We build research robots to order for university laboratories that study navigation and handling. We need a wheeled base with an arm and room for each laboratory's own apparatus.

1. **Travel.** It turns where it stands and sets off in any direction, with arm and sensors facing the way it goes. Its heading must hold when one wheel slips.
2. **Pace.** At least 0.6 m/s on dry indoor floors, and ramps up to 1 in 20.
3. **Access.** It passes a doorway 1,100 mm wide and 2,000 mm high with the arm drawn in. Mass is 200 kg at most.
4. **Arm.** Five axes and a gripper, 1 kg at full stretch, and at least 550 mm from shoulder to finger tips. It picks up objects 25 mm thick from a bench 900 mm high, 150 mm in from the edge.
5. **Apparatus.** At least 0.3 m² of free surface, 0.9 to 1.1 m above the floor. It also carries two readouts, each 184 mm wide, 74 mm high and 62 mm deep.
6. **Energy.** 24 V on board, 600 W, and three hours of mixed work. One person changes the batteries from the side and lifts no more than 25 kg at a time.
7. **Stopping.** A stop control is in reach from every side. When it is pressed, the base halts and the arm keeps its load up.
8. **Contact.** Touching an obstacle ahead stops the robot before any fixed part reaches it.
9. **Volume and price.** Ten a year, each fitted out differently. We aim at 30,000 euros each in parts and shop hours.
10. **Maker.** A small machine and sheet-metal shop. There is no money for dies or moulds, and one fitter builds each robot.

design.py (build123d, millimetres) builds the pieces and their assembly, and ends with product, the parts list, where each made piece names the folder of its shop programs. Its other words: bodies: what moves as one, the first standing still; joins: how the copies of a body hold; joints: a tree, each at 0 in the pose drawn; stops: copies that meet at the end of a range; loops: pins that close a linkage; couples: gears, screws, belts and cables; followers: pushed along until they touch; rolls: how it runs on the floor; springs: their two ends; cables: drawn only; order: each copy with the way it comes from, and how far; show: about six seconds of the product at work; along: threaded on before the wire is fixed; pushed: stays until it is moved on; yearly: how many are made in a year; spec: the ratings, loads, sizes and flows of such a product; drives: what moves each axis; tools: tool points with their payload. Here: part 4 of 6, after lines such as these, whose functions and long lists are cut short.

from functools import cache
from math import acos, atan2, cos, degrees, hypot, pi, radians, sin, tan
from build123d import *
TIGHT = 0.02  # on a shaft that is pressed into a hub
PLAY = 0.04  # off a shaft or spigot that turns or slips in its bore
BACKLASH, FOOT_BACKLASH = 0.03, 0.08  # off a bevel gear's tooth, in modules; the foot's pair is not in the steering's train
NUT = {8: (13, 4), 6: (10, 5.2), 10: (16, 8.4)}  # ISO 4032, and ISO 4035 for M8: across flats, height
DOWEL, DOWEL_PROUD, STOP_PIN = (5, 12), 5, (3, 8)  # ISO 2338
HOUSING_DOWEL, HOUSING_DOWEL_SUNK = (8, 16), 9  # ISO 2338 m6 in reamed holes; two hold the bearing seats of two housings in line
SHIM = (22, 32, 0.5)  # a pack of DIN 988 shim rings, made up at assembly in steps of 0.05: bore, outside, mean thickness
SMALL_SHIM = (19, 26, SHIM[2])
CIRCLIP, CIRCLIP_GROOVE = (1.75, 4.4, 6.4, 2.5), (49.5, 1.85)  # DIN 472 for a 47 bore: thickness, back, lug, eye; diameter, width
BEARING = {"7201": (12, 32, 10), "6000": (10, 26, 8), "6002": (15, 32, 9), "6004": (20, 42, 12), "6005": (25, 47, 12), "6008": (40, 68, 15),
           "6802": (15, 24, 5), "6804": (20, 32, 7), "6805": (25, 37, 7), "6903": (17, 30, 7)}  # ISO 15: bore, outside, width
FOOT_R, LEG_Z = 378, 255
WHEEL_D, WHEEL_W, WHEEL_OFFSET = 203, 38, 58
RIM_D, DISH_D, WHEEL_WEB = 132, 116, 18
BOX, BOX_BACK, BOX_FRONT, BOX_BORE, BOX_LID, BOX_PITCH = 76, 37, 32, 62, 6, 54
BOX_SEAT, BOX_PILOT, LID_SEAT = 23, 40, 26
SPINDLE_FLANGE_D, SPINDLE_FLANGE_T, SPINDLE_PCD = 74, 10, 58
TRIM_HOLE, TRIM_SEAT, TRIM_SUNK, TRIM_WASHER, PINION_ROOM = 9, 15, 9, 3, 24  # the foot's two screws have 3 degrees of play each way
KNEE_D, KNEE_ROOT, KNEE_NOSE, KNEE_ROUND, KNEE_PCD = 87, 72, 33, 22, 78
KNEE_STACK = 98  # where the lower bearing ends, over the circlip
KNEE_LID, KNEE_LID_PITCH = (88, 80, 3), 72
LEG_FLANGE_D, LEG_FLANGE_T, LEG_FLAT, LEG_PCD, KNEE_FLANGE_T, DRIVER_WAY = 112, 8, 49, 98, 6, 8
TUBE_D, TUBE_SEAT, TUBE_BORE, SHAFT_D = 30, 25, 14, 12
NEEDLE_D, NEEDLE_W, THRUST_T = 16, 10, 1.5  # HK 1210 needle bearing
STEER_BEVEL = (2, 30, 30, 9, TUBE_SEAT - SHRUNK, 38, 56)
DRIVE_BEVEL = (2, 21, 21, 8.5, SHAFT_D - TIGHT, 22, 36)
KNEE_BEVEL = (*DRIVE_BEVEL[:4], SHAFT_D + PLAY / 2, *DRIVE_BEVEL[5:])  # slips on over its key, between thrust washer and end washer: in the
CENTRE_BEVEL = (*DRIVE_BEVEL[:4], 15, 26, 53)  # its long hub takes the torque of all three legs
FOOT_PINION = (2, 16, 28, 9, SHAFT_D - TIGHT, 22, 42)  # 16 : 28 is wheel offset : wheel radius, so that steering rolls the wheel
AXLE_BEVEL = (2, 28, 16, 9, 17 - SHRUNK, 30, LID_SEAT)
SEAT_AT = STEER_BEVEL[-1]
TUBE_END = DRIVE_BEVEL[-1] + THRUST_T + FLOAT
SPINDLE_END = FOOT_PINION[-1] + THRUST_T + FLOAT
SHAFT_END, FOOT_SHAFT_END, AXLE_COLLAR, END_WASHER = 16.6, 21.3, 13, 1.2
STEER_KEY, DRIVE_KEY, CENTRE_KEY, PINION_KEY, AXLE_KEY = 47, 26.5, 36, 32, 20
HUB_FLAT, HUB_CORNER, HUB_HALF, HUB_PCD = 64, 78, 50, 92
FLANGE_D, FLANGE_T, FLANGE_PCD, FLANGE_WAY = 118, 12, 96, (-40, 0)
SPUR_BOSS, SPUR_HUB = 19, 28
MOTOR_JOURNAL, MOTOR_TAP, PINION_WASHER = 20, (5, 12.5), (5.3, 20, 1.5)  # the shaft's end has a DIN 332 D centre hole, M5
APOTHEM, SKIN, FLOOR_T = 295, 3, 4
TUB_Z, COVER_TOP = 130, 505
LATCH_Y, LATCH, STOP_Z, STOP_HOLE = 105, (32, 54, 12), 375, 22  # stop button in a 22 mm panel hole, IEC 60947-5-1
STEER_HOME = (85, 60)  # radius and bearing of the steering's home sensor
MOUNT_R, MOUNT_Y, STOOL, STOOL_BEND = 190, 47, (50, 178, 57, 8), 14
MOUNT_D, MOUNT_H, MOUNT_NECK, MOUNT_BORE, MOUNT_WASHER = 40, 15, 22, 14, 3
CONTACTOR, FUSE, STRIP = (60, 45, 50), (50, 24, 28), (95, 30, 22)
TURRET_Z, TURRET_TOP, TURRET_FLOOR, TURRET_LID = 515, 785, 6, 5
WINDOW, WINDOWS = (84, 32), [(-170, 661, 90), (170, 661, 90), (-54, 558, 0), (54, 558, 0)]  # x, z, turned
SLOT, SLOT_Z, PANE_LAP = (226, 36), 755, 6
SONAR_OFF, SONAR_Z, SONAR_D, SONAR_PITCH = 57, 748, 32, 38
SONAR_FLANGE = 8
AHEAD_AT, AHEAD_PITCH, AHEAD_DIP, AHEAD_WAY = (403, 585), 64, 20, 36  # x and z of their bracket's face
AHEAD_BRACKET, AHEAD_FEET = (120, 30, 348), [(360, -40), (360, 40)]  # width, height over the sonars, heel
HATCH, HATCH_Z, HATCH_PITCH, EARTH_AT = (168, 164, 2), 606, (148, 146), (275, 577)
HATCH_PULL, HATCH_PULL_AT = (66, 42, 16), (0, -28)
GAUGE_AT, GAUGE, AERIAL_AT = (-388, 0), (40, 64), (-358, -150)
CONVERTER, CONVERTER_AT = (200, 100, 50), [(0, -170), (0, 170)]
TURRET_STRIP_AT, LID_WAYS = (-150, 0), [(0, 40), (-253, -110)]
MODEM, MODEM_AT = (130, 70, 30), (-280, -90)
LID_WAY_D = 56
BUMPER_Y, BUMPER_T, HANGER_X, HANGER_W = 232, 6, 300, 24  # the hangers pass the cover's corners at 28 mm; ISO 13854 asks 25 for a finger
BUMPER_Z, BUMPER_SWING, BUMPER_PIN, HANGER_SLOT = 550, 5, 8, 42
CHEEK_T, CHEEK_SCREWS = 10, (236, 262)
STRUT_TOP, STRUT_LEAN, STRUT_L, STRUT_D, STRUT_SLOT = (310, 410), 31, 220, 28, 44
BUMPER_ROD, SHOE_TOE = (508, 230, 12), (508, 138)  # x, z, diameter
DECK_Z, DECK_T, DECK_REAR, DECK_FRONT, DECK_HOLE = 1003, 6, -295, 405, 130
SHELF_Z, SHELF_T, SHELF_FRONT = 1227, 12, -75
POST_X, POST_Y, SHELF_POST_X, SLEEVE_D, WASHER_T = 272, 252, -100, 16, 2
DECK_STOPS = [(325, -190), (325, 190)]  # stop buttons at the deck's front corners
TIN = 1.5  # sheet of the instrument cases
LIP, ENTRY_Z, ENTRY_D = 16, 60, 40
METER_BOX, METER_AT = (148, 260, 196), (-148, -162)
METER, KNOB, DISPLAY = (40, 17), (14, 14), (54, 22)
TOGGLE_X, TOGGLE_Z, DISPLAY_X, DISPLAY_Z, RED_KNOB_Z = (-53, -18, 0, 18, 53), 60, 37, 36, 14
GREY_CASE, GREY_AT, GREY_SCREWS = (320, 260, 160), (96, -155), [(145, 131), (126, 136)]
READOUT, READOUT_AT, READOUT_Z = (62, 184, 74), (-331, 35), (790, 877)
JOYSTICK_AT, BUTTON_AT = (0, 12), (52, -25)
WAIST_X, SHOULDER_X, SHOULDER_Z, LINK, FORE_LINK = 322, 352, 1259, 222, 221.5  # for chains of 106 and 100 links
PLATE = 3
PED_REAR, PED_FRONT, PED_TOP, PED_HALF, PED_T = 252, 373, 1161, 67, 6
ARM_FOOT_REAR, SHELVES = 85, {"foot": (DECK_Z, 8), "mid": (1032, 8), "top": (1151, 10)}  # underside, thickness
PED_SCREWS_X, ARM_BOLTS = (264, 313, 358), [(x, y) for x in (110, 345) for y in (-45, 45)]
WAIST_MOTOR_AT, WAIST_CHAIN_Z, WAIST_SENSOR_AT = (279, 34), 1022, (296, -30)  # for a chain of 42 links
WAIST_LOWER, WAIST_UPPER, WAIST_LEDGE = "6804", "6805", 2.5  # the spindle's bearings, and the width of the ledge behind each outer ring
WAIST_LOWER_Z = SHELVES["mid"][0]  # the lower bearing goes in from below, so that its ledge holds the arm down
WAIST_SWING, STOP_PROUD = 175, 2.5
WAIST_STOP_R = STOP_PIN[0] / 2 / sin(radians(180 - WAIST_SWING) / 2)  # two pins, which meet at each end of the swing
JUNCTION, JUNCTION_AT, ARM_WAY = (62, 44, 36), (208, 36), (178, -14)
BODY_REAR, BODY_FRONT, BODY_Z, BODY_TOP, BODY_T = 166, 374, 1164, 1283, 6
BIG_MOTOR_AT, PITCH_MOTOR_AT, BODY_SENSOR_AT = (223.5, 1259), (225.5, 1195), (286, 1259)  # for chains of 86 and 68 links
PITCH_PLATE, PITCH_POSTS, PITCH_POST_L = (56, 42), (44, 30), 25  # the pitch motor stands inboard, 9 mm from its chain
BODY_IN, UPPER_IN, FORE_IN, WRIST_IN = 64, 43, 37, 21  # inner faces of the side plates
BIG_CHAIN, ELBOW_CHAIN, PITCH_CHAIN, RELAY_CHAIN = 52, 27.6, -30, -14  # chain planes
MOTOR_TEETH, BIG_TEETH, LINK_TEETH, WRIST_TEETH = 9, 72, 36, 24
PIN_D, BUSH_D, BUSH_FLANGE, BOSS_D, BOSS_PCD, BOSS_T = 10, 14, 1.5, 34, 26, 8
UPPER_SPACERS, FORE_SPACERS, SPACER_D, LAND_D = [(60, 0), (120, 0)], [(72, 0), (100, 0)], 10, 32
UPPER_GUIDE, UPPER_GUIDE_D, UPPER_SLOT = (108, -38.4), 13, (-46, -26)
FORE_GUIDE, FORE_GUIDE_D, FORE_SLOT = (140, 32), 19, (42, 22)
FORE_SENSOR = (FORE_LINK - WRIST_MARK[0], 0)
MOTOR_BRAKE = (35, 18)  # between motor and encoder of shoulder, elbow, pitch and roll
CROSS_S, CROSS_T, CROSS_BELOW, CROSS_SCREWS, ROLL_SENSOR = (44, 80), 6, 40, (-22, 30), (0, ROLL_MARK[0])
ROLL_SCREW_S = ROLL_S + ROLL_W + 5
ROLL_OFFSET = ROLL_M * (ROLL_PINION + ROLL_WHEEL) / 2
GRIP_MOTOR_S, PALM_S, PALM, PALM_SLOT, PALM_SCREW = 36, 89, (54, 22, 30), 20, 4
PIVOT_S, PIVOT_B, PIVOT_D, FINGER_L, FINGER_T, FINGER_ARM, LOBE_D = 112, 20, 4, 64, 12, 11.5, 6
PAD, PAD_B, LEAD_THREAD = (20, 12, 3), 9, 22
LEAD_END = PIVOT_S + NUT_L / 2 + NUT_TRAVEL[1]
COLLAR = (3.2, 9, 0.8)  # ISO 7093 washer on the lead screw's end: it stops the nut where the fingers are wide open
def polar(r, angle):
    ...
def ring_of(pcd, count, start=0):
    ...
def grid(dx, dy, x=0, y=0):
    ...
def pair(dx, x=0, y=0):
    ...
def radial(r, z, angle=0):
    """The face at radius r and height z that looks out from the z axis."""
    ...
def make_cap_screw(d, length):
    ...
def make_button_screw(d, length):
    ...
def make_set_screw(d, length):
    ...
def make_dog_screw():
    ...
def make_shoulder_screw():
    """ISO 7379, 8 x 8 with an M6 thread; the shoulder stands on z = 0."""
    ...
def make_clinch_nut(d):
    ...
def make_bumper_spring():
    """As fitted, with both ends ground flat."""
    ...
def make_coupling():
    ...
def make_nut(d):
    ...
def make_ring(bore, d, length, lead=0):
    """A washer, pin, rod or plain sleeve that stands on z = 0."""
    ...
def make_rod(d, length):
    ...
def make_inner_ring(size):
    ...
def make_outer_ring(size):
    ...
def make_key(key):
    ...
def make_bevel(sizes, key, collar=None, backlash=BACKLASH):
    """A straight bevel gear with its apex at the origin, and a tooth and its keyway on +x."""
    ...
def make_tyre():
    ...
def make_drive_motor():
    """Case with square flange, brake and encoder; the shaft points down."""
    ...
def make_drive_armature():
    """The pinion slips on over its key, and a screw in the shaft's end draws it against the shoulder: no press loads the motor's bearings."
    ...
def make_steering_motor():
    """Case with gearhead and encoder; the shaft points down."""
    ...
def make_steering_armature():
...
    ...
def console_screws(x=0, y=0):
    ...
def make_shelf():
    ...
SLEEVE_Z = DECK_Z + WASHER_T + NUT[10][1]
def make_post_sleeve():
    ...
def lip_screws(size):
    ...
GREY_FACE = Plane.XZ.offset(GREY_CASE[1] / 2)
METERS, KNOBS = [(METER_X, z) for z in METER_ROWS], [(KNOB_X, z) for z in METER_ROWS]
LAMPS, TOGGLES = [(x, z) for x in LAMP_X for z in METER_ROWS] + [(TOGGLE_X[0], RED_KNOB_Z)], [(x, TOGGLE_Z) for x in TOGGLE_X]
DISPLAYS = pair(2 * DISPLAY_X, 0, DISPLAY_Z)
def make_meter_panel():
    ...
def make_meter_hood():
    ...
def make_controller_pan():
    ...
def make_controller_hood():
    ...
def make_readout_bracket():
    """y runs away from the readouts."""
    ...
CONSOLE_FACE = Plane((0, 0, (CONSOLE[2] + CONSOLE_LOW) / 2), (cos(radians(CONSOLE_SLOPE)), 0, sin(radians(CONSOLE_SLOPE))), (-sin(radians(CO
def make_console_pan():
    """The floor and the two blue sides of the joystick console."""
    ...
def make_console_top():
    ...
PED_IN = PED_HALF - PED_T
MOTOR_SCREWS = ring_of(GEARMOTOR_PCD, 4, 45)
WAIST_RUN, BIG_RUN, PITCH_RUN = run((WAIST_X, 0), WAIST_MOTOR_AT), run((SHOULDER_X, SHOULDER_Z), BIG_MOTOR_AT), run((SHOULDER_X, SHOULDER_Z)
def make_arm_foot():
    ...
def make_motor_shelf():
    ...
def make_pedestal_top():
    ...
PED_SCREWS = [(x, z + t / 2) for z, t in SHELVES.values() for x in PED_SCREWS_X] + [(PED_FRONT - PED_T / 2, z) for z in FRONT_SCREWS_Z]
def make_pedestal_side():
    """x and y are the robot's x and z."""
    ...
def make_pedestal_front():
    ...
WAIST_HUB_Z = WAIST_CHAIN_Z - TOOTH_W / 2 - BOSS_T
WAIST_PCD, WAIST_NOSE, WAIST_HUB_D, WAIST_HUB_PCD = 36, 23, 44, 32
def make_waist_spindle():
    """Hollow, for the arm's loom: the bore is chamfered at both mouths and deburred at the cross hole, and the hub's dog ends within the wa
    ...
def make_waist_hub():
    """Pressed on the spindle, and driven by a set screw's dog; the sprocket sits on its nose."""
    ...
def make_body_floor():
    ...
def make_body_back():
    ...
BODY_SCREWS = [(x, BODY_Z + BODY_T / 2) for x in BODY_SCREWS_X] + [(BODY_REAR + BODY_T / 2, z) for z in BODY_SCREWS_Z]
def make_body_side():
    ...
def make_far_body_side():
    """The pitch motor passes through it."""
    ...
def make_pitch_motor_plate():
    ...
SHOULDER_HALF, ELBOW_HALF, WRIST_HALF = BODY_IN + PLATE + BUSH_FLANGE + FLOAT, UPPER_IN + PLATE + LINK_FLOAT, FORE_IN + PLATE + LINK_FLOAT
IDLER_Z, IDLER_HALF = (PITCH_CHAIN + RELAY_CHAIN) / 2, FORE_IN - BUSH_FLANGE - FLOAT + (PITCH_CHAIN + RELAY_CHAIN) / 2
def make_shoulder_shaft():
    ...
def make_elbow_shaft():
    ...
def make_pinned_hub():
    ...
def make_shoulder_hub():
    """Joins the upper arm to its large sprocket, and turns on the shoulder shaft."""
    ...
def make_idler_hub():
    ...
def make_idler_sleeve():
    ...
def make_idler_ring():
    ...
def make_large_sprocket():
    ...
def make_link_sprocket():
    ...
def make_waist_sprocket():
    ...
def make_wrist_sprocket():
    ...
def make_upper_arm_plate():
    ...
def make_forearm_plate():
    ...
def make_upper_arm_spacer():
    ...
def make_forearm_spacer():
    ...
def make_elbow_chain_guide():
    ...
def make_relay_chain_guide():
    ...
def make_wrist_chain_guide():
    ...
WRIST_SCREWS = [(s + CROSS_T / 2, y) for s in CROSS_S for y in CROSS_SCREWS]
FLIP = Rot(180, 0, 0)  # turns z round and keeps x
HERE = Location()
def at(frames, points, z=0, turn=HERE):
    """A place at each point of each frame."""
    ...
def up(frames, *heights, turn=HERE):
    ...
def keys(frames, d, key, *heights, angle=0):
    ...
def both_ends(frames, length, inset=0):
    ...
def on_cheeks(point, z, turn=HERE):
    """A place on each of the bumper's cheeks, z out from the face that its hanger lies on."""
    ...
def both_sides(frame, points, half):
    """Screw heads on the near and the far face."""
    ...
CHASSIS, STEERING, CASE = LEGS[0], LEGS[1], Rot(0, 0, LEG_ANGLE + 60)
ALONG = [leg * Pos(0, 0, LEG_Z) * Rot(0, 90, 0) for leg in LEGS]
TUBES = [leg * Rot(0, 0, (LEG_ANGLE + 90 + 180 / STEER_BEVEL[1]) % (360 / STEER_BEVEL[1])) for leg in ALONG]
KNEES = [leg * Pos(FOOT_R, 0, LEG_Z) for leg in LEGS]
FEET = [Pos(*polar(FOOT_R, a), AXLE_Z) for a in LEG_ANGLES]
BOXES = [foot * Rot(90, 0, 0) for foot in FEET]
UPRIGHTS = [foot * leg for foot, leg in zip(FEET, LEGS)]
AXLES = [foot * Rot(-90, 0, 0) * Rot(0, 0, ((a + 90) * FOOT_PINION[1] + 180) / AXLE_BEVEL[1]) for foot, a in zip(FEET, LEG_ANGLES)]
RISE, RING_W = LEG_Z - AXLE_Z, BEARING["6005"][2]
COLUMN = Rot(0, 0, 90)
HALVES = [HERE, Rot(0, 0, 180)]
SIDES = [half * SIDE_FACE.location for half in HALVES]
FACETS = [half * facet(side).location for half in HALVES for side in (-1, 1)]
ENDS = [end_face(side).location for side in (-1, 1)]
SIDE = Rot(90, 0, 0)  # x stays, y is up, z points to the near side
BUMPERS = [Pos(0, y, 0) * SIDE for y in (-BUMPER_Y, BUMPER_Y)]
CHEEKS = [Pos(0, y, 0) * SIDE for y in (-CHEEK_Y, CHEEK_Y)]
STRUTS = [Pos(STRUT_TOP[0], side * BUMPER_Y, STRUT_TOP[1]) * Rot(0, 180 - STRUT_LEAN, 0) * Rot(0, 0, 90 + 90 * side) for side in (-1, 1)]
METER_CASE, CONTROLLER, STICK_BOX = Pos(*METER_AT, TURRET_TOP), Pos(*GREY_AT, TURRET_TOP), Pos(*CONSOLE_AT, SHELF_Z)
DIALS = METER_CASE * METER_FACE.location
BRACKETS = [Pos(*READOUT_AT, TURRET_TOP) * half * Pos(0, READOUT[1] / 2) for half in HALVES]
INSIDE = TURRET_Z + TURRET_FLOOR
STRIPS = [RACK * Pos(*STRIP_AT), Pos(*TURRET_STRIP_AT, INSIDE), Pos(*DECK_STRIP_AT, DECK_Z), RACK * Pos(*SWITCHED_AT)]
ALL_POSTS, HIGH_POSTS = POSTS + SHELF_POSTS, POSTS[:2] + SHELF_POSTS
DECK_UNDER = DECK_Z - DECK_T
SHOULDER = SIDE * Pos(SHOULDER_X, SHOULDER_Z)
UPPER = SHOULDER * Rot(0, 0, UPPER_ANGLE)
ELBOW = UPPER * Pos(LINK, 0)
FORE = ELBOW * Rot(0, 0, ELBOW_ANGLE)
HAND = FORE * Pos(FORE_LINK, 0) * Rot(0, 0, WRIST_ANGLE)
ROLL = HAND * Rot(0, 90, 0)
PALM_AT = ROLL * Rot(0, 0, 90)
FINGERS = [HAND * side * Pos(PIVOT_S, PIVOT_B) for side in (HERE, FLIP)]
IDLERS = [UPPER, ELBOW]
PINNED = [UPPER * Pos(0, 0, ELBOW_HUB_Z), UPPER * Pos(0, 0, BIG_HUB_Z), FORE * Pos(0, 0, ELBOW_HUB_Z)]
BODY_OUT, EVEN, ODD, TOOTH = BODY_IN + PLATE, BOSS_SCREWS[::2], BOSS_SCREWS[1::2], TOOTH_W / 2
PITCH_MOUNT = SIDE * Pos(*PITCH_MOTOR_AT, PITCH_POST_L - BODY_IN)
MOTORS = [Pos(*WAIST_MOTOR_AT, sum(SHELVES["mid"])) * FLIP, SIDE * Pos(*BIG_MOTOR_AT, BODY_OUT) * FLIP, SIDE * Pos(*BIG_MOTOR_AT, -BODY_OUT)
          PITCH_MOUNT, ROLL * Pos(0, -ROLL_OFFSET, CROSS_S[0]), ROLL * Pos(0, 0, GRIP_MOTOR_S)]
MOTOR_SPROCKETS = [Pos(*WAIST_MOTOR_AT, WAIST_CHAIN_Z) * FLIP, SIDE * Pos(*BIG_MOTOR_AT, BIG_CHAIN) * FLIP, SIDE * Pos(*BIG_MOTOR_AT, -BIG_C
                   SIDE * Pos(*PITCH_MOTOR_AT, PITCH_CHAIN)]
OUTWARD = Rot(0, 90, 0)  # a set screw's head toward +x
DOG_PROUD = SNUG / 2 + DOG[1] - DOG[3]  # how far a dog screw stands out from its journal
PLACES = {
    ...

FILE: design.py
    "Leg screw": at(ALONG, LEG_SCREWS, HUB_FLAT + LEG_FLANGE_T),
    "Leg dowel": at(ALONG, [(-LEG_PCD / 2, 0)], HUB_FLAT + DOWEL_PROUD - DOWEL[1]),
    "Leg bearing": both_ends(ALONG, FOOT_R, SEAT_AT),
    "Steering tube": TUBES,
    "Tube gear": both_ends(TUBES, FOOT_R),
    "Tube key": keys(TUBES, TUBE_SEAT, "steer", STEER_KEY, FOOT_R - STEER_KEY),
    "Tube needle bearing": both_ends(TUBES, FOOT_R, TUBE_END),
    "Leg shaft": ALONG,
    "Shaft gear": both_ends(ALONG, FOOT_R),
    "Shaft key": keys(ALONG, SHAFT_D, "shaft", DRIVE_KEY, FOOT_R - DRIVE_KEY),
    "Shaft washer": both_ends(ALONG, FOOT_R, DRIVE_BEVEL[-1]),
    "Leg end washer": both_ends(ALONG, FOOT_R, SHAFT_END - END_WASHER),
    "Leg end screw": up(both_ends(ALONG, FOOT_R, SHAFT_END - END_WASHER), 0, turn=FLIP),
    # Knees, feet and wheels
    "Knee": KNEES,
    "Knee screw": at(ALONG, KNEE_SCREWS, FOOT_R - KNEE_ROOT - KNEE_FLANGE_T, FLIP),
    "Knee dowel": at(ALONG, [(-KNEE_PCD / 2, 0)], FOOT_R - KNEE_ROOT - DOWEL_PROUD),
    "Knee cover": [knee * KNEE_LID_AT.location for knee in KNEES],
    "Knee cover screw": at([knee * KNEE_LID_AT.location for knee in KNEES], [(0, -KNEE_LID_PITCH / 2), (0, KNEE_LID_PITCH / 2)], KNEE_LID[2]),
    "Knee bearing": up(KNEES, -SEAT_AT - RING_W, -KNEE_STACK),
    "Knee circlip": up(KNEES, -KNEE_STACK - CIRCLIP_GROOVE[1]),
    "Knee spacer": KNEES,
    "Foot spindle": FEET,
    "Spindle screw": at(FEET, pair(SPINDLE_PCD), TRIM_SUNK - BOX / 2 - TRIM_WASHER, FLIP),
    "Spindle washer": at(FEET, pair(SPINDLE_PCD), TRIM_SUNK - BOX / 2, FLIP),
    "Spindle gear": up(FEET, RISE, turn=COLUMN * FLIP),
    "Spindle key": keys(FEET, TUBE_SEAT, "steer", RISE - STEER_KEY, angle=90),
    "Spindle needle bearing": both_ends(up(FEET, SPINDLE_END), RISE - TUBE_END - SPINDLE_END),
    "Foot shaft": UPRIGHTS,
    "Knee gear": up(UPRIGHTS, RISE, turn=FLIP),
    "Foot pinion": UPRIGHTS,
    "Foot key": keys(UPRIGHTS, SHAFT_D, "shaft", PINION_KEY, RISE - DRIVE_KEY),
    "Foot washer": up(UPRIGHTS, FOOT_PINION[-1], RISE - DRIVE_BEVEL[-1] - THRUST_T),
    "Foot end washer": both_ends(up(UPRIGHTS, FOOT_SHAFT_END), RISE - SHAFT_END - FOOT_SHAFT_END, -END_WASHER),
    "Foot end screw": up(both_ends(up(UPRIGHTS, FOOT_SHAFT_END), RISE - SHAFT_END - FOOT_SHAFT_END, -END_WASHER), 0, turn=FLIP),
    "Foot box": BOXES,
    "Foot cover": BOXES,
    "Foot cover screw": at(BOXES, grid(BOX_PITCH, BOX_PITCH), BOX_FRONT + BOX_LID - 4.5),
    "Wheel bearing": up(AXLES, BOX_SEAT),
    "Cover bearing": up(BOXES, LID_SEAT),
    "Axle": AXLES,
    "Axle gear": up(AXLES, 0, turn=FLIP),
    "Axle key": keys(AXLES, BEARING["6903"][0], "axle", -AXLE_KEY),
    "Axle spacer": AXLES,
    "Wheel key": keys(AXLES, BEARING["6004"][0], "wheel", WHEEL_OFFSET),
    "Wheel hub": up(AXLES, WHEEL_OFFSET),
    "Tyre": up(AXLES, WHEEL_OFFSET),
    "Wheel washer": up(AXLES, WHEEL_OFFSET + WHEEL_WEB / 2),
    "Wheel screw": up(AXLES, WHEEL_OFFSET + WHEEL_WEB / 2 + 3),
    # Turret
    "Turret floor": [HERE],
    "Turret wall": HALVES,
    "Turret screw": at(HERE, ring_of(FLANGE_PCD, 6, 90), INSIDE),
    "Cable bush": at(HERE, [FLANGE_WAY], INSIDE),
    "Turret top": [HERE],
    "Lid grommet": at(HERE, LID_WAYS, TURRET_TOP),
    "Side window": [side * Pos(x, z, -2 * SKIN) * Rot(0, 0, turned) for side in SIDES for x, z, turned in WINDOWS],
    "Side panel": SIDES,
    "Beacon window": at(SIDES, [(0, SLOT_Z)], -2 * SKIN),
    "Earth screw": at(SIDES, [EARTH_AT]),
    "Earth nut": at(SIDES, [EARTH_AT], -SKIN, FLIP),
    "Sonar": FACETS,
    "Sonar screw": at(FACETS, grid(SONAR_PITCH, SONAR_PITCH)),
    "Sonar bracket": [HERE],
    "Sonar bracket screw": at(HERE, AHEAD_FEET, INSIDE + SKIN),
    "Front sonar": at(AHEAD_FACE.location, pair(AHEAD_PITCH), SKIN + SONAR_FLANGE),
    "Front sonar screw": at(AHEAD_FACE.location, AHEAD_SCREWS, -SKIN, FLIP),
    "Hatch": ENDS[:1],
    "Hatch pull": at(ENDS[0], [HATCH_PULL_AT], HATCH[2]),
    "Sonar hatch": ENDS[1:],
    "Hatch screw": at(ENDS, grid(*HATCH_PITCH), HATCH[2]),
    "Hatch nut": at(ENDS, grid(*HATCH_PITCH), -SKIN, FLIP),
    "Converter": at(HERE, CONVERTER_AT, INSIDE),
    "Radio modem": at(HERE, [MODEM_AT], INSIDE),
    "Base screw": at(HERE, [q for c in CONVERTER_AT for q in ears(CONVERTER, *c)], INSIDE + 3) + at(STRIPS[1:3], ears(STRIP), 3) + at(HERE, ears(JUNCTION, *JUNCTION_AT), sum(SHELVES["foot"]) + 3)
    + at(HERE, ears(MODEM, *MODEM_AT), INSIDE + 3),
    "Charge gauge": at(HERE, [GAUGE_AT], TURRET_TOP),
    "Aerial": at(HERE, [AERIAL_AT], TURRET_TOP),
    "Bumper hanger": BUMPERS,
    "Bumper cheek": CHEEKS,
    "Cheek screw": at(HERE, CHEEK_FEET, TURRET_Z, FLIP),
    "Bumper pivot": on_cheeks((HANGER_X, BUMPER_Z), 0),
    "Bumper stop": on_cheeks(BUMPER_STOP, 0),
    "Bumper sensor": on_cheeks(BUMPER_SENSOR, -1),
    "Sensor nut": on_cheeks(BUMPER_SENSOR, -CHEEK_T, FLIP),
    "Spring seat": at(HERE, SPRING_SEATS, INSIDE),
    "Bumper spring": at(HERE, SPRING_SEATS, INSIDE),
    "Bumper strut": STRUTS,
    "Strut screw": [strut * Pos(0, 5.5 - STRUT_D / 2, z) * SIDE for strut in STRUTS for z in STRUT_PINS],
    "Bumper shoe": BUMPERS,
    "Bumper rod": at(SIDE, [BUMPER_ROD[:2]]),
    "Rod screw": both_sides(SIDE, [BUMPER_ROD[:2]], BUMPER_Y + BUMPER_T / 2),
    # Decks and instruments
    "Long post": at(HERE, POSTS[:2], TURRET_Z + 730),
    "Front post": at(HERE, POSTS[2:], TURRET_Z + 505),
    "Short post": at(HERE, SHELF_POSTS, TURRET_Z + 730),
    "Floor nut": at(HERE, POSTS, INSIDE) + at(HERE, POSTS, TURRET_Z, FLIP),
    "Top washer": at(HERE, POSTS, TURRET_TOP),
    "Top nut": at(HERE, POSTS, TURRET_TOP + WASHER_T),
    "Under nut": at(HERE, ALL_POSTS, DECK_UNDER - NUT[10][1]),
    "Main deck": [HERE],
    "Deck bush": at(HERE, [(WAIST_X, 0), ARM_WAY], DECK_UNDER, FLIP),
    "Deck stop button": at(HERE, DECK_STOPS, DECK_Z),
    "Deck button nut": at(HERE, DECK_STOPS, DECK_UNDER, FLIP),
    "Deck washer": at(HERE, ALL_POSTS, DECK_Z),
    "Deck nut": at(HERE, ALL_POSTS, DECK_Z + WASHER_T),
    "Post sleeve": at(HERE, HIGH_POSTS, SLEEVE_Z),
    "Shelf": [HERE],
    "Shelf washer": at(HERE, HIGH_POSTS, SHELF_Z),
    "Shelf nut": at(HERE, HIGH_POSTS, SHELF_Z + WASHER_T),
    "Meter panel": [METER_CASE],
    "Meter hood": [METER_CASE * half for half in HALVES],
    "Edge meter": at(DIALS, METERS),
    "Thumbwheel": at(DIALS, KNOBS),
    "Display": at(DIALS, DISPLAYS),
    "Lamp": at(DIALS, LAMPS, -TIN - 1),
    "Toggle": at(DIALS, TOGGLES),
    "Toggle nut": at(DIALS, TOGGLES),
    "Red knob": at(DIALS, [(0, RED_KNOB_Z)]),
    "Knob nut": at(DIALS, [(0, RED_KNOB_Z)], -TIN, FLIP),
    "Controller pan": [CONTROLLER],
    "Controller hood": [CONTROLLER],
    "Case grommet": [case * Pos(0, size[1] / 2, ENTRY_Z) * Rot(-90, 0, 0) for case, size in ((METER_CASE, METER_BOX), (CONTROLLER, GREY_CASE))],
    "Controller screw": at(CONTROLLER * GREY_FACE.location, GREY_SCREWS),
    "Pan screw": at(METER_CASE, floor_screws(METER_BOX, 0, 0), TIN) + at(CONTROLLER, floor_screws(GREY_CASE, 0, 0), TIN) + at(HERE, BRACKET_SCREWS, TURRET_TOP + TIN),
    "Hood screw": at(METER_CASE, lip_screws(METER_BOX), METER_BOX[2]) + at(CONTROLLER, lip_screws(GREY_CASE), GREY_CASE[2]),
    "Case nut": at(METER_CASE, lip_screws(METER_BOX), METER_BOX[2] - 2 * TIN, FLIP) + at(CONTROLLER, lip_screws(GREY_CASE), GREY_CASE[2] - 2 * TIN, FLIP) + at(CONTROLLER * GREY_FACE.location, GREY_SCREWS, -TIN, FLIP) + at(STICK_BOX, console_screws(), 2 * TIN),
    "Readout": [Pos(*READOUT_AT, z) for z in READOUT_Z],
    "Readout bracket": BRACKETS,
    "Readout screw": [b * Pos(x, TIN, z + READOUT[2] / 2 - TURRET_TOP) * Rot(-90, 0, 0) for b in BRACKETS for z in READOUT_Z for x, _ in pair(24)],
    "Console pan": [STICK_BOX],
    "Console top": [STICK_BOX],
    "Console screw": at(STICK_BOX, console_screws(), -SHELF_T, FLIP),
    "Joystick": at(STICK_BOX * CONSOLE_FACE.location, [JOYSTICK_AT]),
    "Console button": at(STICK_BOX * CONSOLE_FACE.location, [BUTTON_AT]),
    # Arm: pedestal and body
    "Arm foot": [HERE],
    "Arm bolt": at(HERE, ARM_BOLTS, DECK_UNDER, FLIP),
    "Junction box": at(HERE, [JUNCTION_AT], sum(SHELVES["foot"])),
    "Motor shelf": [HERE],
    "Pedestal top": [HERE],
    "Pedestal front": [HERE],
    "Pedestal side": up(SIDE, PED_IN, -PED_HALF),
    "Pedestal screw": both_sides(SIDE, PED_SCREWS[:-2], PED_HALF),
    "Front screw": both_sides(SIDE, PED_SCREWS[-2:], PED_HALF),
    "Lower waist bearing": at(HERE, [(WAIST_X, 0)], WAIST_LOWER_Z),
    "Upper waist bearing": at(HERE, [(WAIST_X, 0)], PED_TOP - BEARING[WAIST_UPPER][2]),
    "Waist spindle": at(HERE, [(WAIST_X, 0)]),
    "Waist hub": at(HERE, [(WAIST_X, 0)], WAIST_HUB_Z),
    "Dog screw": [frame * radial(BEARING[size][0] / 2 + DOG_PROUD, z, a).location
                  for frame, size, z, a in ((Pos(WAIST_X, 0), WAIST_LOWER, WAIST_HUB_Z + BOSS_T / 2, 180), (ROLL, "6802", ROLL_SCREW_S, 0), (ROLL, "6802", PALM_S + PALM_SCREW, 90))],
    "Waist sprocket": at(HERE, [(WAIST_X, 0)], WAIST_CHAIN_Z),
    "Waist screw": at(Pos(WAIST_X, 0), ring_of(WAIST_HUB_PCD, 3), WAIST_CHAIN_Z + TOOTH) + at(Pos(WAIST_X, 0), ring_of(WAIST_PCD, 4, 45), BODY_Z + BODY_T + 5),

    "Waist stop": [Pos(WAIST_X, WAIST_STOP_R, PED_TOP + STOP_PROUD) * FLIP, Pos(WAIST_X, -WAIST_STOP_R, BODY_Z - STOP_PROUD)],
    "Body floor": [HERE],
    "Body back": [HERE],
    "Body side": up(SIDE, BODY_IN),
    "Far body side": up(SIDE, -BODY_OUT),
    "Pitch motor plate": [PITCH_MOUNT],
    "Pitch motor post": at(PITCH_MOUNT, grid(*PITCH_POSTS), -PITCH_POST_L),
    "Post screw": at(PITCH_MOUNT, grid(*PITCH_POSTS), PLATE) + at(PITCH_MOUNT, grid(*PITCH_POSTS), -PITCH_POST_L - PLATE, FLIP),
    "Body screw": both_sides(SIDE, BODY_SCREWS, BODY_OUT),
    "Gearmotor": MOTORS[:1],
    "Motor encoder": MOTORS[:1],
    "Gearmotor shaft": MOTORS[:1],
    "Brake motor": MOTORS[1:5],
    "Brake motor encoder": up(MOTORS[1:5], -MOTOR_BRAKE[1]),
    "Brake motor shaft": MOTORS[1:5],
    "Gripper motor": MOTORS[5:],
    "Gripper encoder": MOTORS[5:],
    "Gripper motor shaft": MOTORS[5:],
    "Body motor screw": at(MOTORS[1:4], MOTOR_SCREWS, PLATE),
    "Motor screw": at(MOTORS[0], MOTOR_SCREWS, SHELVES["mid"][1]) + at(MOTORS[4:], MOTOR_SCREWS, CROSS_T),
    "Motor sprocket": MOTOR_SPROCKETS,
    "Sprocket set screw": [s * Pos(5.5, 0, 10.5) * OUTWARD for s in MOTOR_SPROCKETS],
    "Home sensor": [Pos(*WAIST_SENSOR_AT, SHELVES["top"][0]) * FLIP, SIDE * Pos(*BODY_SENSOR_AT, BODY_OUT), SIDE * Pos(*BODY_SENSOR_AT, -BODY_OUT) * FLIP, FORE * Pos(*FORE_SENSOR, -FORE_IN - PLATE) * FLIP, ROLL * Pos(*ROLL_SENSOR, CROSS_S[0]) * FLIP,
                    CHASSIS * Pos(*polar(*STEER_HOME), COVER_TOP - SKIN) * FLIP],
    # Arm: links, chains and hand
    "Shoulder shaft": [UPPER],
    "Elbow shaft": [FORE],
    "Shaft end washer": both_sides(UPPER, [(0, 0)], SHOULDER_HALF) + both_sides(FORE, [(0, 0)], ELBOW_HALF) + both_sides(HAND, [(0, 0)], WRIST_HALF),
    "Shaft end screw": both_sides(UPPER, [(0, 0)], SHOULDER_HALF + 1.2) + both_sides(FORE, [(0, 0)], ELBOW_HALF + 1.2) + both_sides(HAND, [(0, 0)], WRIST_HALF + 1.2),
    "Body bush": both_sides(SHOULDER, [(0, 0)], BODY_OUT),
    "Upper arm bush": [ELBOW * Pos(0, 0, UPPER_IN) * FLIP, ELBOW * Pos(0, 0, -UPPER_IN), UPPER * Pos(0, 0, -UPPER_IN)],
    "Forearm bush": [FORE * Pos(FORE_LINK, 0, FORE_IN) * FLIP, FORE * Pos(FORE_LINK, 0, -FORE_IN), FORE * Pos(0, 0, -FORE_IN)],
    "Pinned hub": PINNED,
    "Hub pin": [hub * SIDE * Pos(0, 0, -15) for hub in PINNED],
    "Shoulder hub": [UPPER],
    "Idler hub": up(IDLERS, IDLER_Z),
    "Idler sleeve": IDLERS,
    "Idler ring": [UPPER],
    "Large sprocket": up(UPPER, BIG_CHAIN, -BIG_CHAIN),
    "Link sprocket": up([UPPER, FORE], ELBOW_CHAIN) + up(IDLERS, PITCH_CHAIN, RELAY_CHAIN),
    "Wrist sprocket": up(HAND, PITCH_CHAIN),
    "Hub screw": at([UPPER, FORE], EVEN, ELBOW_CHAIN - TOOTH, FLIP) + at(UPPER, EVEN, TOOTH - BIG_CHAIN) + at(FORE, ODD, FORE_IN + PLATE),
    "Idler screw": [q for idler in IDLERS for q in at(idler, EVEN, PITCH_CHAIN - TOOTH, FLIP) + at(idler, ODD, RELAY_CHAIN + TOOTH)],
    "Shoulder hub screw": at(UPPER, EVEN, UPPER_IN, FLIP) + at(UPPER, ODD, BIG_CHAIN + TOOTH),
    "Upper arm plate": up(UPPER, UPPER_IN, -UPPER_IN - PLATE),
    "Upper arm spacer": at(UPPER, UPPER_SPACERS),
    "Upper arm screw": both_sides(UPPER, UPPER_SPACERS, UPPER_IN + PLATE) + both_sides(UPPER, [UPPER_GUIDE], UPPER_IN + PLATE),
    "Elbow chain guide": at(UPPER, [UPPER_GUIDE], UPPER_IN, FLIP),
    "Relay chain guide": at(UPPER, [UPPER_GUIDE], -UPPER_IN),
    "Forearm plate": up(FORE, FORE_IN, -FORE_IN - PLATE),
    "Forearm spacer": at(FORE, FORE_SPACERS),
    "Forearm screw": both_sides(FORE, FORE_SPACERS, FORE_IN + PLATE) + at(FORE, [FORE_GUIDE], -FORE_IN - PLATE, FLIP),
    "Wrist chain guide": at(FORE, [FORE_GUIDE], -FORE_IN),
    "Waist chain": [Pos(WAIST_X, 0, WAIST_CHAIN_Z) * Rot(0, 0, WAIST_RUN[1])],
    "Motor chain": up(SHOULDER * Rot(0, 0, BIG_RUN[1]), BIG_CHAIN, -BIG_CHAIN),
    "Pitch chain": up(SHOULDER * Rot(0, 0, PITCH_RUN[1]), PITCH_CHAIN),
    "Elbow chain": up(UPPER, ELBOW_CHAIN),
    "Relay chain": up(UPPER, RELAY_CHAIN),
    "Wrist chain": up(FORE, PITCH_CHAIN),
    "Trunnion": [HAND, HAND * FLIP],
    "Trunnion screw": at(HAND, EVEN, WRIST_IN, FLIP) + at(HAND, EVEN, -WRIST_IN) + at(HAND, ODD, PITCH_CHAIN - TOOTH, FLIP),
    "Wrist plate": up(HAND, WRIST_IN, -WRIST_IN - PLATE),
    "Wrist screw": both_sides(HAND, WRIST_SCREWS, WRIST_IN + PLATE),
    "Cross plate": [ROLL * Pos(0, 0, CROSS_S[0]), ROLL * Pos(0, 0, CROSS_S[1] + CROSS_T) * Rot(0, 180, 0)],
    "Roll bearing": up(ROLL, CROSS_S[0], CROSS_S[1] + CROSS_T - BEARING["6802"][2]),
    "Roll spindle": [ROLL],
    "Roll pinion": at(ROLL, [(0, -ROLL_OFFSET)]),
    "Roll wheel": [ROLL],
    "Roll set screw": [ROLL * Pos(7.5, -ROLL_OFFSET, ROLL_SCREW_S) * OUTWARD],
    "Lead screw": [ROLL],
    "Screw collar": up(ROLL, LEAD_END),
    "Collar screw": up(ROLL, LEAD_END + COLLAR[2]),
    "Palm": [PALM_AT],
    "Finger nut": at(HAND, [(PIVOT_S, 0)]),
    "Finger": FINGERS,
    "Finger pin": up(FINGERS, -10),
    "Finger pad": [finger * Pos(FINGER_L - PAD[0] / 2, PAD_B - PIVOT_B) * SIDE for finger in FINGERS],
}


def copies(name, piece):
    return [place * piece for place in PLACES[name]]


if __name__ == "__main__":
    assembly = Compound(children=[
        *copies("Tub floor", make_tub_floor()),  # Tub floor
        *copies("Tub wall", make_tub_wall()),  # Tub wall
        *copies("Tub door", make_tub_door()),  # Tub door
        *copies("Sill nut", make_clinch_nut(4)),  # Sill nut
        *copies("Sill screw", make_button_screw(4, 10)),  # Sill screw
        *copies("Well wall", make_well_wall()),  # Well wall
        *copies("Well roof", make_well_roof()),  # Well roof
        *copies("Rim strip", make_rim_strip()),  # Rim strip
        *copies("Mount stool", make_mount_stool()),  # Mount stool
        *copies("Battery tray", make_battery_tray()),  # Battery tray
        *copies("Rubber mount", make_rubber_mount()),  # Rubber mount
        *copies("Mount sleeve", make_ring(8.4, MOUNT_BORE, STOOL[3] + 2 * MOUNT_H)),  # Mount sleeve
        *copies("Mount washer", make_ring(8.4, MOUNT_D, MOUNT_WASHER)),  # Mount washer
        *copies("Mount nut", make_lock_nut()),  # Mount nut
        *copies("Leg clamp", make_leg_clamp()),  # Leg clamp
        *copies("Clamp screw", make_cap_screw(8, 140)),  # Clamp screw
        *copies("Battery", make_battery()),  # Battery
        *copies("Battery bar", make_battery_bar()),  # Battery bar
        *copies("Battery rod", make_rod(6, 330)),  # Battery rod
        *copies("Battery nut", make_nut(6)),  # Battery nut
        *copies("Electronics panel", make_electronics_panel()),  # Electronics panel
        *copies("Panel screw", make_cap_screw(5, 10)),  # Panel screw
        *copies("Amplifier board", make_amplifier_board()),  # Amplifier board
        *copies("Heat pad", make_heat_pad()),  # Heat pad
        *copies("Computer board", make_computer_board()),  # Computer board
        *copies("Driver board", make_driver_board()),  # Driver board
        *copies("Hand board", make_hand_board()),  # Hand board
        *copies("Board pillar", make_pillar()),  # Board pillar
        *copies("Board screw", make_button_screw(3, 6)),  # Board screw
        *copies("Contactor", make_eared_unit(CONTACTOR)),  # Contactor
        *copies("Main fuse", make_eared_unit(FUSE)),  # Main fuse
        *copies("Terminal strip", make_eared_unit(STRIP)),  # Terminal strip
        *copies("Unit screw", make_button_screw(4, 8)),  # Unit screw
        *copies("Cover wall", make_cover_wall()),  # Cover wall
        *copies("Switch wall", make_switch_wall()),  # Switch wall
        *copies("Cover top", make_cover_top()),  # Cover top
        *copies("Door lug", make_door_lug()),  # Door lug
        *copies("Door", make_door()),  # Door
        *copies("Door screw", make_button_screw(4, 8)),  # Door screw
        *copies("Stop button", make_mushroom(STOP_HOLE, 38, 26, 42)),  # Stop button
        *copies("Isolator", make_mushroom(STOP_HOLE, 34, 24, 42)),  # Isolator
        *copies("Charging socket", make_mushroom(STOP_HOLE, 28, 8, 30)),  # Charging socket
        *copies("Button nut", make_ring(STOP_HOLE, 29, 5)),  # Button nut
        *copies("Cover latch", make_latch()),  # Cover latch
        *copies("Latch screw", make_button_screw(4, 10)),  # Latch screw
        *copies("Latch nut", make_clinch_nut(4)),  # Latch nut
        *copies("Central housing", make_central_housing()),  # Central housing
        *copies("Column bearing", make_inner_ring("6005")),  # Column bearing inner
        *copies("Column bearing", make_outer_ring("6005")),  # Column bearing outer
        *copies("Column", make_column()),  # Column
        *copies("Column gear", make_bevel(STEER_BEVEL, "steer", 32)),  # Column gear
        *copies("Column key", make_key("steer")),  # Column key
        *copies("Wide key", make_key("worm")),  # Wide key
        *copies("Flange key", make_key("flange")),  # Flange key
        *copies("Worm wheel", make_worm_wheel()),  # Worm wheel
        *copies("Column spacer", make_column_spacer()),  # Column spacer
        *copies("Worm", make_worm()),  # Worm
        *copies("Steering housing", make_steering_housing()),  # Steering housing
        *copies("Steering dowel", make_dowel(HOUSING_DOWEL)),  # Steering dowel
        *copies("Wheel seal", make_shaft_seal("wheel")),  # Wheel seal
        *copies("Worm seal", make_shaft_seal("worm")),  # Worm seal
        *copies("Grease nipple", make_grease_fitting([(4.5, 6), (6.5, 10)])),  # Grease nipple
        *copies("Relief valve", make_grease_fitting([(5, 7)])),  # Relief valve
        *copies("Worm shim", make_ring(*SHIM)),  # Worm shim
        *copies("Worm bearing", make_inner_ring("7201")),  # Worm bearing inner
        *copies("Worm bearing", make_outer_ring("7201")),  # Worm bearing outer
        *copies("Worm cap", make_worm_cap()),  # Worm cap
        *copies("Motor bell", make_motor_bell()),  # Motor bell
        *copies("Worm screw", make_cap_screw(4, 16)),  # Worm screw
        *copies("Coupling", make_coupling()),  # Coupling
        *copies("Coupling screw", make_set_screw(5, 6)),  # Coupling screw
        *copies("Steering motor", make_steering_motor()),  # Steering motor
        *copies("Steering armature", make_steering_armature()),  # Steering armature
        *copies("Steering motor screw", make_cap_screw(4, 12)),  # Steering motor screw
        *copies("Column cap", make_column_cap()),  # Column cap
        *copies("Cap bearing", make_inner_ring("6008")),  # Cap bearing inner
        *copies("Cap bearing", make_outer_ring("6008")),  # Cap bearing outer
        *copies("Cap screw", make_cap_screw(6, 80)),  # Cap screw
        *copies("Slip ring stator", make_slip_stator()),  # Slip ring stator
        *copies("Slip ring rotor", make_slip_rotor()),  # Slip ring rotor
        *copies("Slip ring screw", make_cap_screw(4, 10)),  # Slip ring screw
        *copies("Turret flange", make_turret_flange()),  # Turret flange
        *copies("Column washer", make_ring(11, 44, 4)),  # Column washer
        *copies("Column screw", make_cap_screw(10, 25)),  # Column screw
        *copies("Brace", make_brace()),  # Brace
        *copies("Brace screw", make_cap_screw(6, 16)),  # Brace screw
        *copies("Gear case", make_gear_case()),  # Gear case
        *copies("Case screw", make_cap_screw(5, 60)),  # Case screw
        *copies("Case dowel", make_dowel(HOUSING_DOWEL)),  # Case dowel
        *copies("Reducer shim", make_ring(*SHIM)),  # Reducer shim
        *copies("Reducer bearing", make_inner_ring("6002")),  # Reducer bearing inner
        *copies("Reducer bearing", make_outer_ring("6002")),  # Reducer bearing outer
        *copies("Countershaft shim", make_ring(*SMALL_SHIM)),  # Countershaft shim
        *copies("Countershaft bearing", make_inner_ring("6000")),  # Countershaft bearing inner
        *copies("Countershaft bearing", make_outer_ring("6000")),  # Countershaft bearing outer
        *copies("Drive shaft", make_drive_shaft()),  # Drive shaft
        *copies("Countershaft", make_countershaft()),  # Countershaft
        *copies("Output wheel", make_output_wheel()),  # Output wheel
        *copies("First wheel", make_first_wheel()),  # First wheel
        *copies("Drive pinion", make_drive_pinion()),  # Drive pinion
        *copies("Reducer key", make_key("spur")),  # Reducer key
        *copies("Centre gear", make_bevel(CENTRE_BEVEL, "drive", SPUR_BOSS)),  # Centre gear
        *copies("Drive key", make_key("drive")),  # Drive key
        *copies("Drive motor", make_drive_motor()),  # Drive motor
        *copies("Drive armature", make_drive_armature()),  # Drive armature
        *copies("Pinion washer", make_ring(*PINION_WASHER)),  # Pinion washer
        *copies("Pinion screw", make_cap_screw(MOTOR_TAP[0], 12)),  # Pinion screw
        *copies("Drive motor screw", make_cap_screw(6, 20)),  # Drive motor screw
        *copies("Leg", make_leg()),  # Leg
        *copies("Leg screw", make_cap_screw(6, 20)),  # Leg screw
        *copies("Leg dowel", make_dowel(DOWEL)),  # Leg dowel
        *copies("Leg bearing", make_inner_ring("6005")),  # Leg bearing inner
        *copies("Leg bearing", make_outer_ring("6005")),  # Leg bearing outer
        *copies("Steering tube", make_steering_tube()),  # Steering tube
        *copies("Tube gear", make_bevel(STEER_BEVEL, "steer", 32)),  # Tube gear
        *copies("Tube key", make_key("steer")),  # Tube key
        *copies("Tube needle bearing", make_ring(SHAFT_D + PLAY, NEEDLE_D, NEEDLE_W, 0.3)),  # Tube needle bearing
        *copies("Leg shaft", make_leg_shaft()),  # Leg shaft
        *copies("Shaft gear", make_bevel(DRIVE_BEVEL, "shaft")),  # Shaft gear
        *copies("Shaft key", make_key("shaft")),  # Shaft key
        *copies("Shaft washer", make_ring(SHAFT_D + 0.2, 22, THRUST_T)),  # Shaft washer
        *copies("Leg end washer", make_ring(4.3, 15, END_WASHER)),  # Leg end washer
        *copies("Leg end screw", make_button_screw(4, 8)),  # Leg end screw
        *copies("Knee", make_knee()),  # Knee
        *copies("Knee screw", make_cap_screw(4, 16)),  # Knee screw
        *copies("Knee dowel", make_dowel(DOWEL)),  # Knee dowel
        *copies("Knee cover", make_knee_cover()),  # Knee cover
        *copies("Knee cover screw", make_button_screw(3, 8)),  # Knee cover screw
        *copies("Knee bearing", make_inner_ring("6005")),  # Knee bearing inner
        *copies("Knee bearing", make_outer_ring("6005")),  # Knee bearing outer
        *copies("Knee circlip", make_circlip()),  # Knee circlip
        *copies("Knee spacer", make_knee_spacer()),  # Knee spacer
        *copies("Foot spindle", make_foot_spindle()),  # Foot spindle
        *copies("Spindle screw", make_cap_screw(6, 80)),  # Spindle screw
        *copies("Spindle washer", make_ring(6.4, 12, TRIM_WASHER)),  # Spindle washer
        *copies("Spindle gear", make_bevel(STEER_BEVEL, "steer", 32)),  # Spindle gear
        *copies("Spindle key", make_key("steer")),  # Spindle key
        *copies("Spindle needle bearing", make_ring(SHAFT_D + PLAY, NEEDLE_D, NEEDLE_W, 0.3)),  # Spindle needle bearing
        *copies("Foot shaft", make_foot_shaft()),  # Foot shaft
        *copies("Knee gear", make_bevel(KNEE_BEVEL, "shaft")),  # Knee gear
        *copies("Foot pinion", make_bevel(FOOT_PINION, "shaft", backlash=FOOT_BACKLASH)),  # Foot pinion
        *copies("Foot key", make_key("shaft")),  # Foot key
        *copies("Foot washer", make_ring(SHAFT_D + 0.2, 22, THRUST_T)),  # Foot washer
        *copies("Foot end washer", make_ring(4.3, 15, END_WASHER)),  # Foot end washer
        *copies("Foot end screw", make_button_screw(4, 8)),  # Foot end screw
        *copies("Foot box", make_foot_box()),  # Foot box
        *copies("Foot cover", make_foot_cover()),  # Foot cover
        *copies("Foot cover screw", make_cap_screw(4, 8)),  # Foot cover screw
        *copies("Wheel bearing", make_inner_ring("6004")),  # Wheel bearing inner
        *copies("Wheel bearing", make_outer_ring("6004")),  # Wheel bearing outer
        *copies("Cover bearing", make_inner_ring("6903")),  # Cover bearing inner
        *copies("Cover bearing", make_outer_ring("6903")),  # Cover bearing outer
        *copies("Axle", make_axle()),  # Axle
        *copies("Axle gear", make_bevel(AXLE_BEVEL, "axle", 21, FOOT_BACKLASH)),  # Axle gear
        *copies("Axle key", make_key("axle")),  # Axle key
        *copies("Axle spacer", make_axle_spacer()),  # Axle spacer
        *copies("Wheel key", make_key("wheel")),  # Wheel key
        *copies("Wheel hub", make_wheel_hub()),  # Wheel hub
        *copies("Tyre", make_tyre()),  # Tyre
        *copies("Wheel washer", make_ring(9, 30, 3)),  # Wheel washer
        *copies("Wheel screw", make_cap_screw(8, 16)),  # Wheel screw
        *copies("Turret floor", make_turret_floor()),  # Turret floor
        *copies("Turret wall", make_turret_wall()),  # Turret wall
        *copies("Turret screw", make_cap_screw(8, 16)),  # Turret screw
        *copies("Cable bush", make_cable_bush(18)),  # Cable bush
        *copies("Turret top", make_turret_top()),  # Turret top
        *copies("Lid grommet", make_grommet(LID_WAY_D, TURRET_LID)),  # Lid grommet
        *copies("Side window", make_side_window()),  # Side window
        *copies("Side panel", make_side_panel()),  # Side panel
        *copies("Beacon window", make_beacon_window()),  # Beacon window
        *copies("Earth screw", make_button_screw(5, 8)),  # Earth screw
        *copies("Earth nut", make_clinch_nut(5)),  # Earth nut
        *copies("Sonar", make_sonar()),  # Sonar
        *copies("Sonar screw", make_cap_screw(4, 10)),  # Sonar screw
        *copies("Sonar bracket", make_sonar_bracket()),  # Sonar bracket
        *copies("Sonar bracket screw", make_button_screw(4, 8)),  # Sonar bracket screw
        *copies("Front sonar", make_sonar()),  # Front sonar
        *copies("Front sonar screw", make_cap_screw(4, 10)),  # Front sonar screw
        *copies("Hatch", make_hatch()),  # Hatch
        *copies("Hatch pull", make_hatch_pull()),  # Hatch pull
        *copies("Sonar hatch", make_sonar_hatch()),  # Sonar hatch
        *copies("Hatch screw", make_button_screw(4, 8)),  # Hatch screw
        *copies("Hatch nut", make_clinch_nut(4)),  # Hatch nut
        *copies("Converter", make_eared_unit(CONVERTER)),  # Converter
        *copies("Radio modem", make_eared_unit(MODEM)),  # Radio modem
        *copies("Base screw", make_button_screw(4, 8)),  # Base screw
        *copies("Charge gauge", make_panel_unit(GAUGE, 22)),  # Charge gauge
        *copies("Aerial", make_aerial()),  # Aerial
        *copies("Bumper hanger", make_bumper_hanger()),  # Bumper hanger
        *copies("Bumper cheek", make_bumper_cheek()),  # Bumper cheek
        *copies("Cheek screw", make_button_screw(5, 16)),  # Cheek screw
        *copies("Bumper pivot", make_shoulder_screw()),  # Bumper pivot
        *copies("Bumper stop", make_cap_screw(6, 10)),  # Bumper stop
        *copies("Bumper sensor", make_rod(8, 30)),  # Bumper sensor
        *copies("Sensor nut", make_nut(8)),  # Sensor nut
        *copies("Spring seat", make_cap_screw(4, 6)),  # Spring seat
        *copies("Bumper spring", make_bumper_spring()),  # Bumper spring
        *copies("Bumper strut", make_bumper_strut()),  # Bumper strut
        *copies("Strut screw", make_cap_screw(5, 20)),  # Strut screw
        *copies("Bumper shoe", make_bumper_shoe()),  # Bumper shoe
        *copies("Bumper rod", make_bumper_rod()),  # Bumper rod
        *copies("Rod screw", make_button_screw(4, 12)),  # Rod screw
        *copies("Long post", make_rod(10, 740)),  # Long post
        *copies("Front post", make_rod(10, 515)),  # Front post
        *copies("Short post", make_rod(10, 260)),  # Short post
        *copies("Floor nut", make_nut(10)),  # Floor nut
        *copies("Top washer", make_ring(10.5, 20, WASHER_T)),  # Top washer
        *copies("Top nut", make_nut(10)),  # Top nut
        *copies("Under nut", make_nut(10)),  # Under nut
        *copies("Main deck", make_main_deck()),  # Main deck
        *copies("Deck bush", make_cable_bush(14)),  # Deck bush
        *copies("Deck stop button", make_mushroom(STOP_HOLE, 38, 26, 42)),  # Deck stop button
        *copies("Deck button nut", make_ring(STOP_HOLE, 29, 5)),  # Deck button nut
        *copies("Deck washer", make_ring(10.5, 20, WASHER_T)),  # Deck washer
        *copies("Deck nut", make_nut(10)),  # Deck nut
        *copies("Post sleeve", make_post_sleeve()),  # Post sleeve
        *copies("Shelf", make_shelf()),  # Shelf
        *copies("Shelf washer", make_ring(10.5, 20, WASHER_T)),  # Shelf washer
        *copies("Shelf nut", make_nut(10)),  # Shelf nut
        *copies("Meter panel", make_meter_panel()),  # Meter panel
        *copies("Meter hood", make_meter_hood()),  # Meter hood
        *copies("Edge meter", make_panel_unit(METER, 45)),  # Edge meter
        *copies("Thumbwheel", make_panel_unit(KNOB, 25)),  # Thumbwheel
        *copies("Display", make_panel_unit(DISPLAY, 35)),  # Display
        *copies("Lamp", make_lamp()),  # Lamp
        *copies("Toggle", make_toggle()),  # Toggle
        *copies("Toggle nut", make_ring(6, 9, 2)),  # Toggle nut
        *copies("Red knob", make_mushroom(10, 24, 20, 22)),  # Red knob
        *copies("Knob nut", make_ring(10, 15, 3)),  # Knob nut
        *copies("Controller pan", make_controller_pan()),  # Controller pan
        *copies("Controller hood", make_controller_hood()),  # Controller hood
        *copies("Case grommet", make_grommet(ENTRY_D, TIN)),  # Case grommet
        *copies("Controller screw", make_button_screw(3, 6)),  # Controller screw
        *copies("Pan screw", make_button_screw(4, 6)),  # Pan screw
        *copies("Hood screw", make_button_screw(3, 6)),  # Hood screw
        *copies("Case nut", make_clinch_nut(3)),  # Case nut
        *copies("Readout", make_readout()),  # Readout
        *copies("Readout bracket", make_readout_bracket()),  # Readout bracket
        *copies("Readout screw", make_button_screw(4, 8)),  # Readout screw
        *copies("Console pan", make_console_pan()),  # Console pan
        *copies("Console top", make_console_top()),  # Console top
        *copies("Console screw", make_button_screw(3, 20)),  # Console screw
        *copies("Joystick", make_joystick()),  # Joystick
        *copies("Console button", make_mushroom(STOP_HOLE, 22, 8, 30)),  # Console button
        *copies("Arm foot", make_arm_foot()),  # Arm foot
        *copies("Arm bolt", make_cap_screw(6, 12)),  # Arm bolt
        *copies("Junction box", make_eared_unit(JUNCTION)),  # Junction box
        *copies("Motor shelf", make_motor_shelf()),  # Motor shelf
        *copies("Pedestal top", make_pedestal_top()),  # Pedestal top
        *copies("Pedestal front", make_pedestal_front()),  # Pedestal front
        *copies("Pedestal side", make_pedestal_side()),  # Pedestal side
        *copies("Pedestal screw", make_button_screw(4, 12)),  # Pedestal screw
        *copies("Front screw", make_button_screw(3, 12)),  # Front screw
        *copies("Lower waist bearing", make_inner_ring(WAIST_LOWER)),  # Lower waist bearing inner
        *copies("Lower waist bearing", make_outer_ring(WAIST_LOWER)),  # Lower waist bearing outer
        *copies("Upper waist bearing", make_inner_ring(WAIST_UPPER)),  # Upper waist bearing inner
        *copies("Upper waist bearing", make_outer_ring(WAIST_UPPER)),  # Upper waist bearing outer
        *copies("Waist spindle", make_waist_spindle()),  # Waist spindle
        *copies("Waist hub", make_waist_hub()),  # Waist hub
        *copies("Dog screw", make_dog_screw()),  # Dog screw
        *copies("Waist sprocket", make_waist_sprocket()),  # Waist sprocket
        *copies("Waist screw", make_button_screw(4, 10)),  # Waist screw

        *copies("Waist stop", make_dowel(STOP_PIN)),  # Waist stop
        *copies("Body floor", make_body_floor()),  # Body floor
        *copies("Body back", make_body_back()),  # Body back
        *copies("Body side", make_body_side()),  # Body side
        *copies("Far body side", make_far_body_side()),  # Far body side
        *copies("Pitch motor plate", make_pitch_motor_plate()),  # Pitch motor plate
        *copies("Pitch motor post", make_standoff()),  # Pitch motor post
        *copies("Post screw", make_button_screw(4, 10)),  # Post screw
        *copies("Body screw", make_button_screw(3, 10)),  # Body screw
        *copies("Gearmotor", make_gearmotor()),  # Gearmotor
        *copies("Motor encoder", make_encoder()),  # Motor encoder
        *copies("Gearmotor shaft", make_gearmotor_shaft()),  # Gearmotor shaft
        *copies("Brake motor", make_brake_motor()),  # Brake motor
        *copies("Brake motor encoder", make_encoder()),  # Brake motor encoder
        *copies("Brake motor shaft", make_gearmotor_shaft()),  # Brake motor shaft
        *copies("Gripper motor", make_gearmotor()),  # Gripper motor
        *copies("Gripper encoder", make_encoder()),  # Gripper encoder
        *copies("Gripper motor shaft", make_gearmotor_shaft()),  # Gripper motor shaft
        *copies("Body motor screw", make_button_screw(3, 8)),  # Body motor screw
        *copies("Motor screw", make_button_screw(3, 12)),  # Motor screw
        *copies("Motor sprocket", make_motor_sprocket()),  # Motor sprocket
        *copies("Sprocket set screw", make_set_screw(3, 3)),  # Sprocket set screw
        *copies("Home sensor", make_home_sensor()),  # Home sensor
        *copies("Shoulder shaft", make_shoulder_shaft()),  # Shoulder shaft
        *copies("Elbow shaft", make_elbow_shaft()),  # Elbow shaft
        *copies("Shaft end washer", make_ring(5.3, 15, 1.2)),  # Shaft end washer
        *copies("Shaft end screw", make_button_screw(5, 10)),  # Shaft end screw
        *copies("Body bush", make_bush()),  # Body bush
        *copies("Upper arm bush", make_bush()),  # Upper arm bush
        *copies("Forearm bush", make_bush()),  # Forearm bush
        *copies("Pinned hub", make_pinned_hub()),  # Pinned hub
        *copies("Hub pin", make_ring(0, 3 + 2 * TIGHT, 30, 0.3)),  # Hub pin
        *copies("Shoulder hub", make_shoulder_hub()),  # Shoulder hub
        *copies("Idler hub", make_idler_hub()),  # Idler hub
        *copies("Idler sleeve", make_idler_sleeve()),  # Idler sleeve
        *copies("Idler ring", make_idler_ring()),  # Idler ring
        *copies("Large sprocket", make_large_sprocket()),  # Large sprocket
        *copies("Link sprocket", make_link_sprocket()),  # Link sprocket
        *copies("Wrist sprocket", make_wrist_sprocket()),  # Wrist sprocket
        *copies("Hub screw", make_button_screw(4, 10)),  # Hub screw
        *copies("Idler screw", make_button_screw(4, 10)),  # Idler screw
        *copies("Shoulder hub screw", make_button_screw(4, 8)),  # Shoulder hub screw
        *copies("Upper arm plate", make_upper_arm_plate()),  # Upper arm plate
        *copies("Upper arm spacer", make_upper_arm_spacer()),  # Upper arm spacer
        *copies("Upper arm screw", make_button_screw(4, 10)),  # Upper arm screw
        *copies("Elbow chain guide", make_elbow_chain_guide()),  # Elbow chain guide
        *copies("Relay chain guide", make_relay_chain_guide()),  # Relay chain guide
        *copies("Forearm plate", make_forearm_plate()),  # Forearm plate
        *copies("Forearm spacer", make_forearm_spacer()),  # Forearm spacer
        *copies("Forearm screw", make_button_screw(4, 10)),  # Forearm screw
        *copies("Wrist chain guide", make_wrist_chain_guide()),  # Wrist chain guide
        *copies("Waist chain", make_chain(LINK_TEETH, MOTOR_TEETH, WAIST_RUN[0], -WAIST_RUN[1], -WAIST_RUN[1])),  # Waist chain
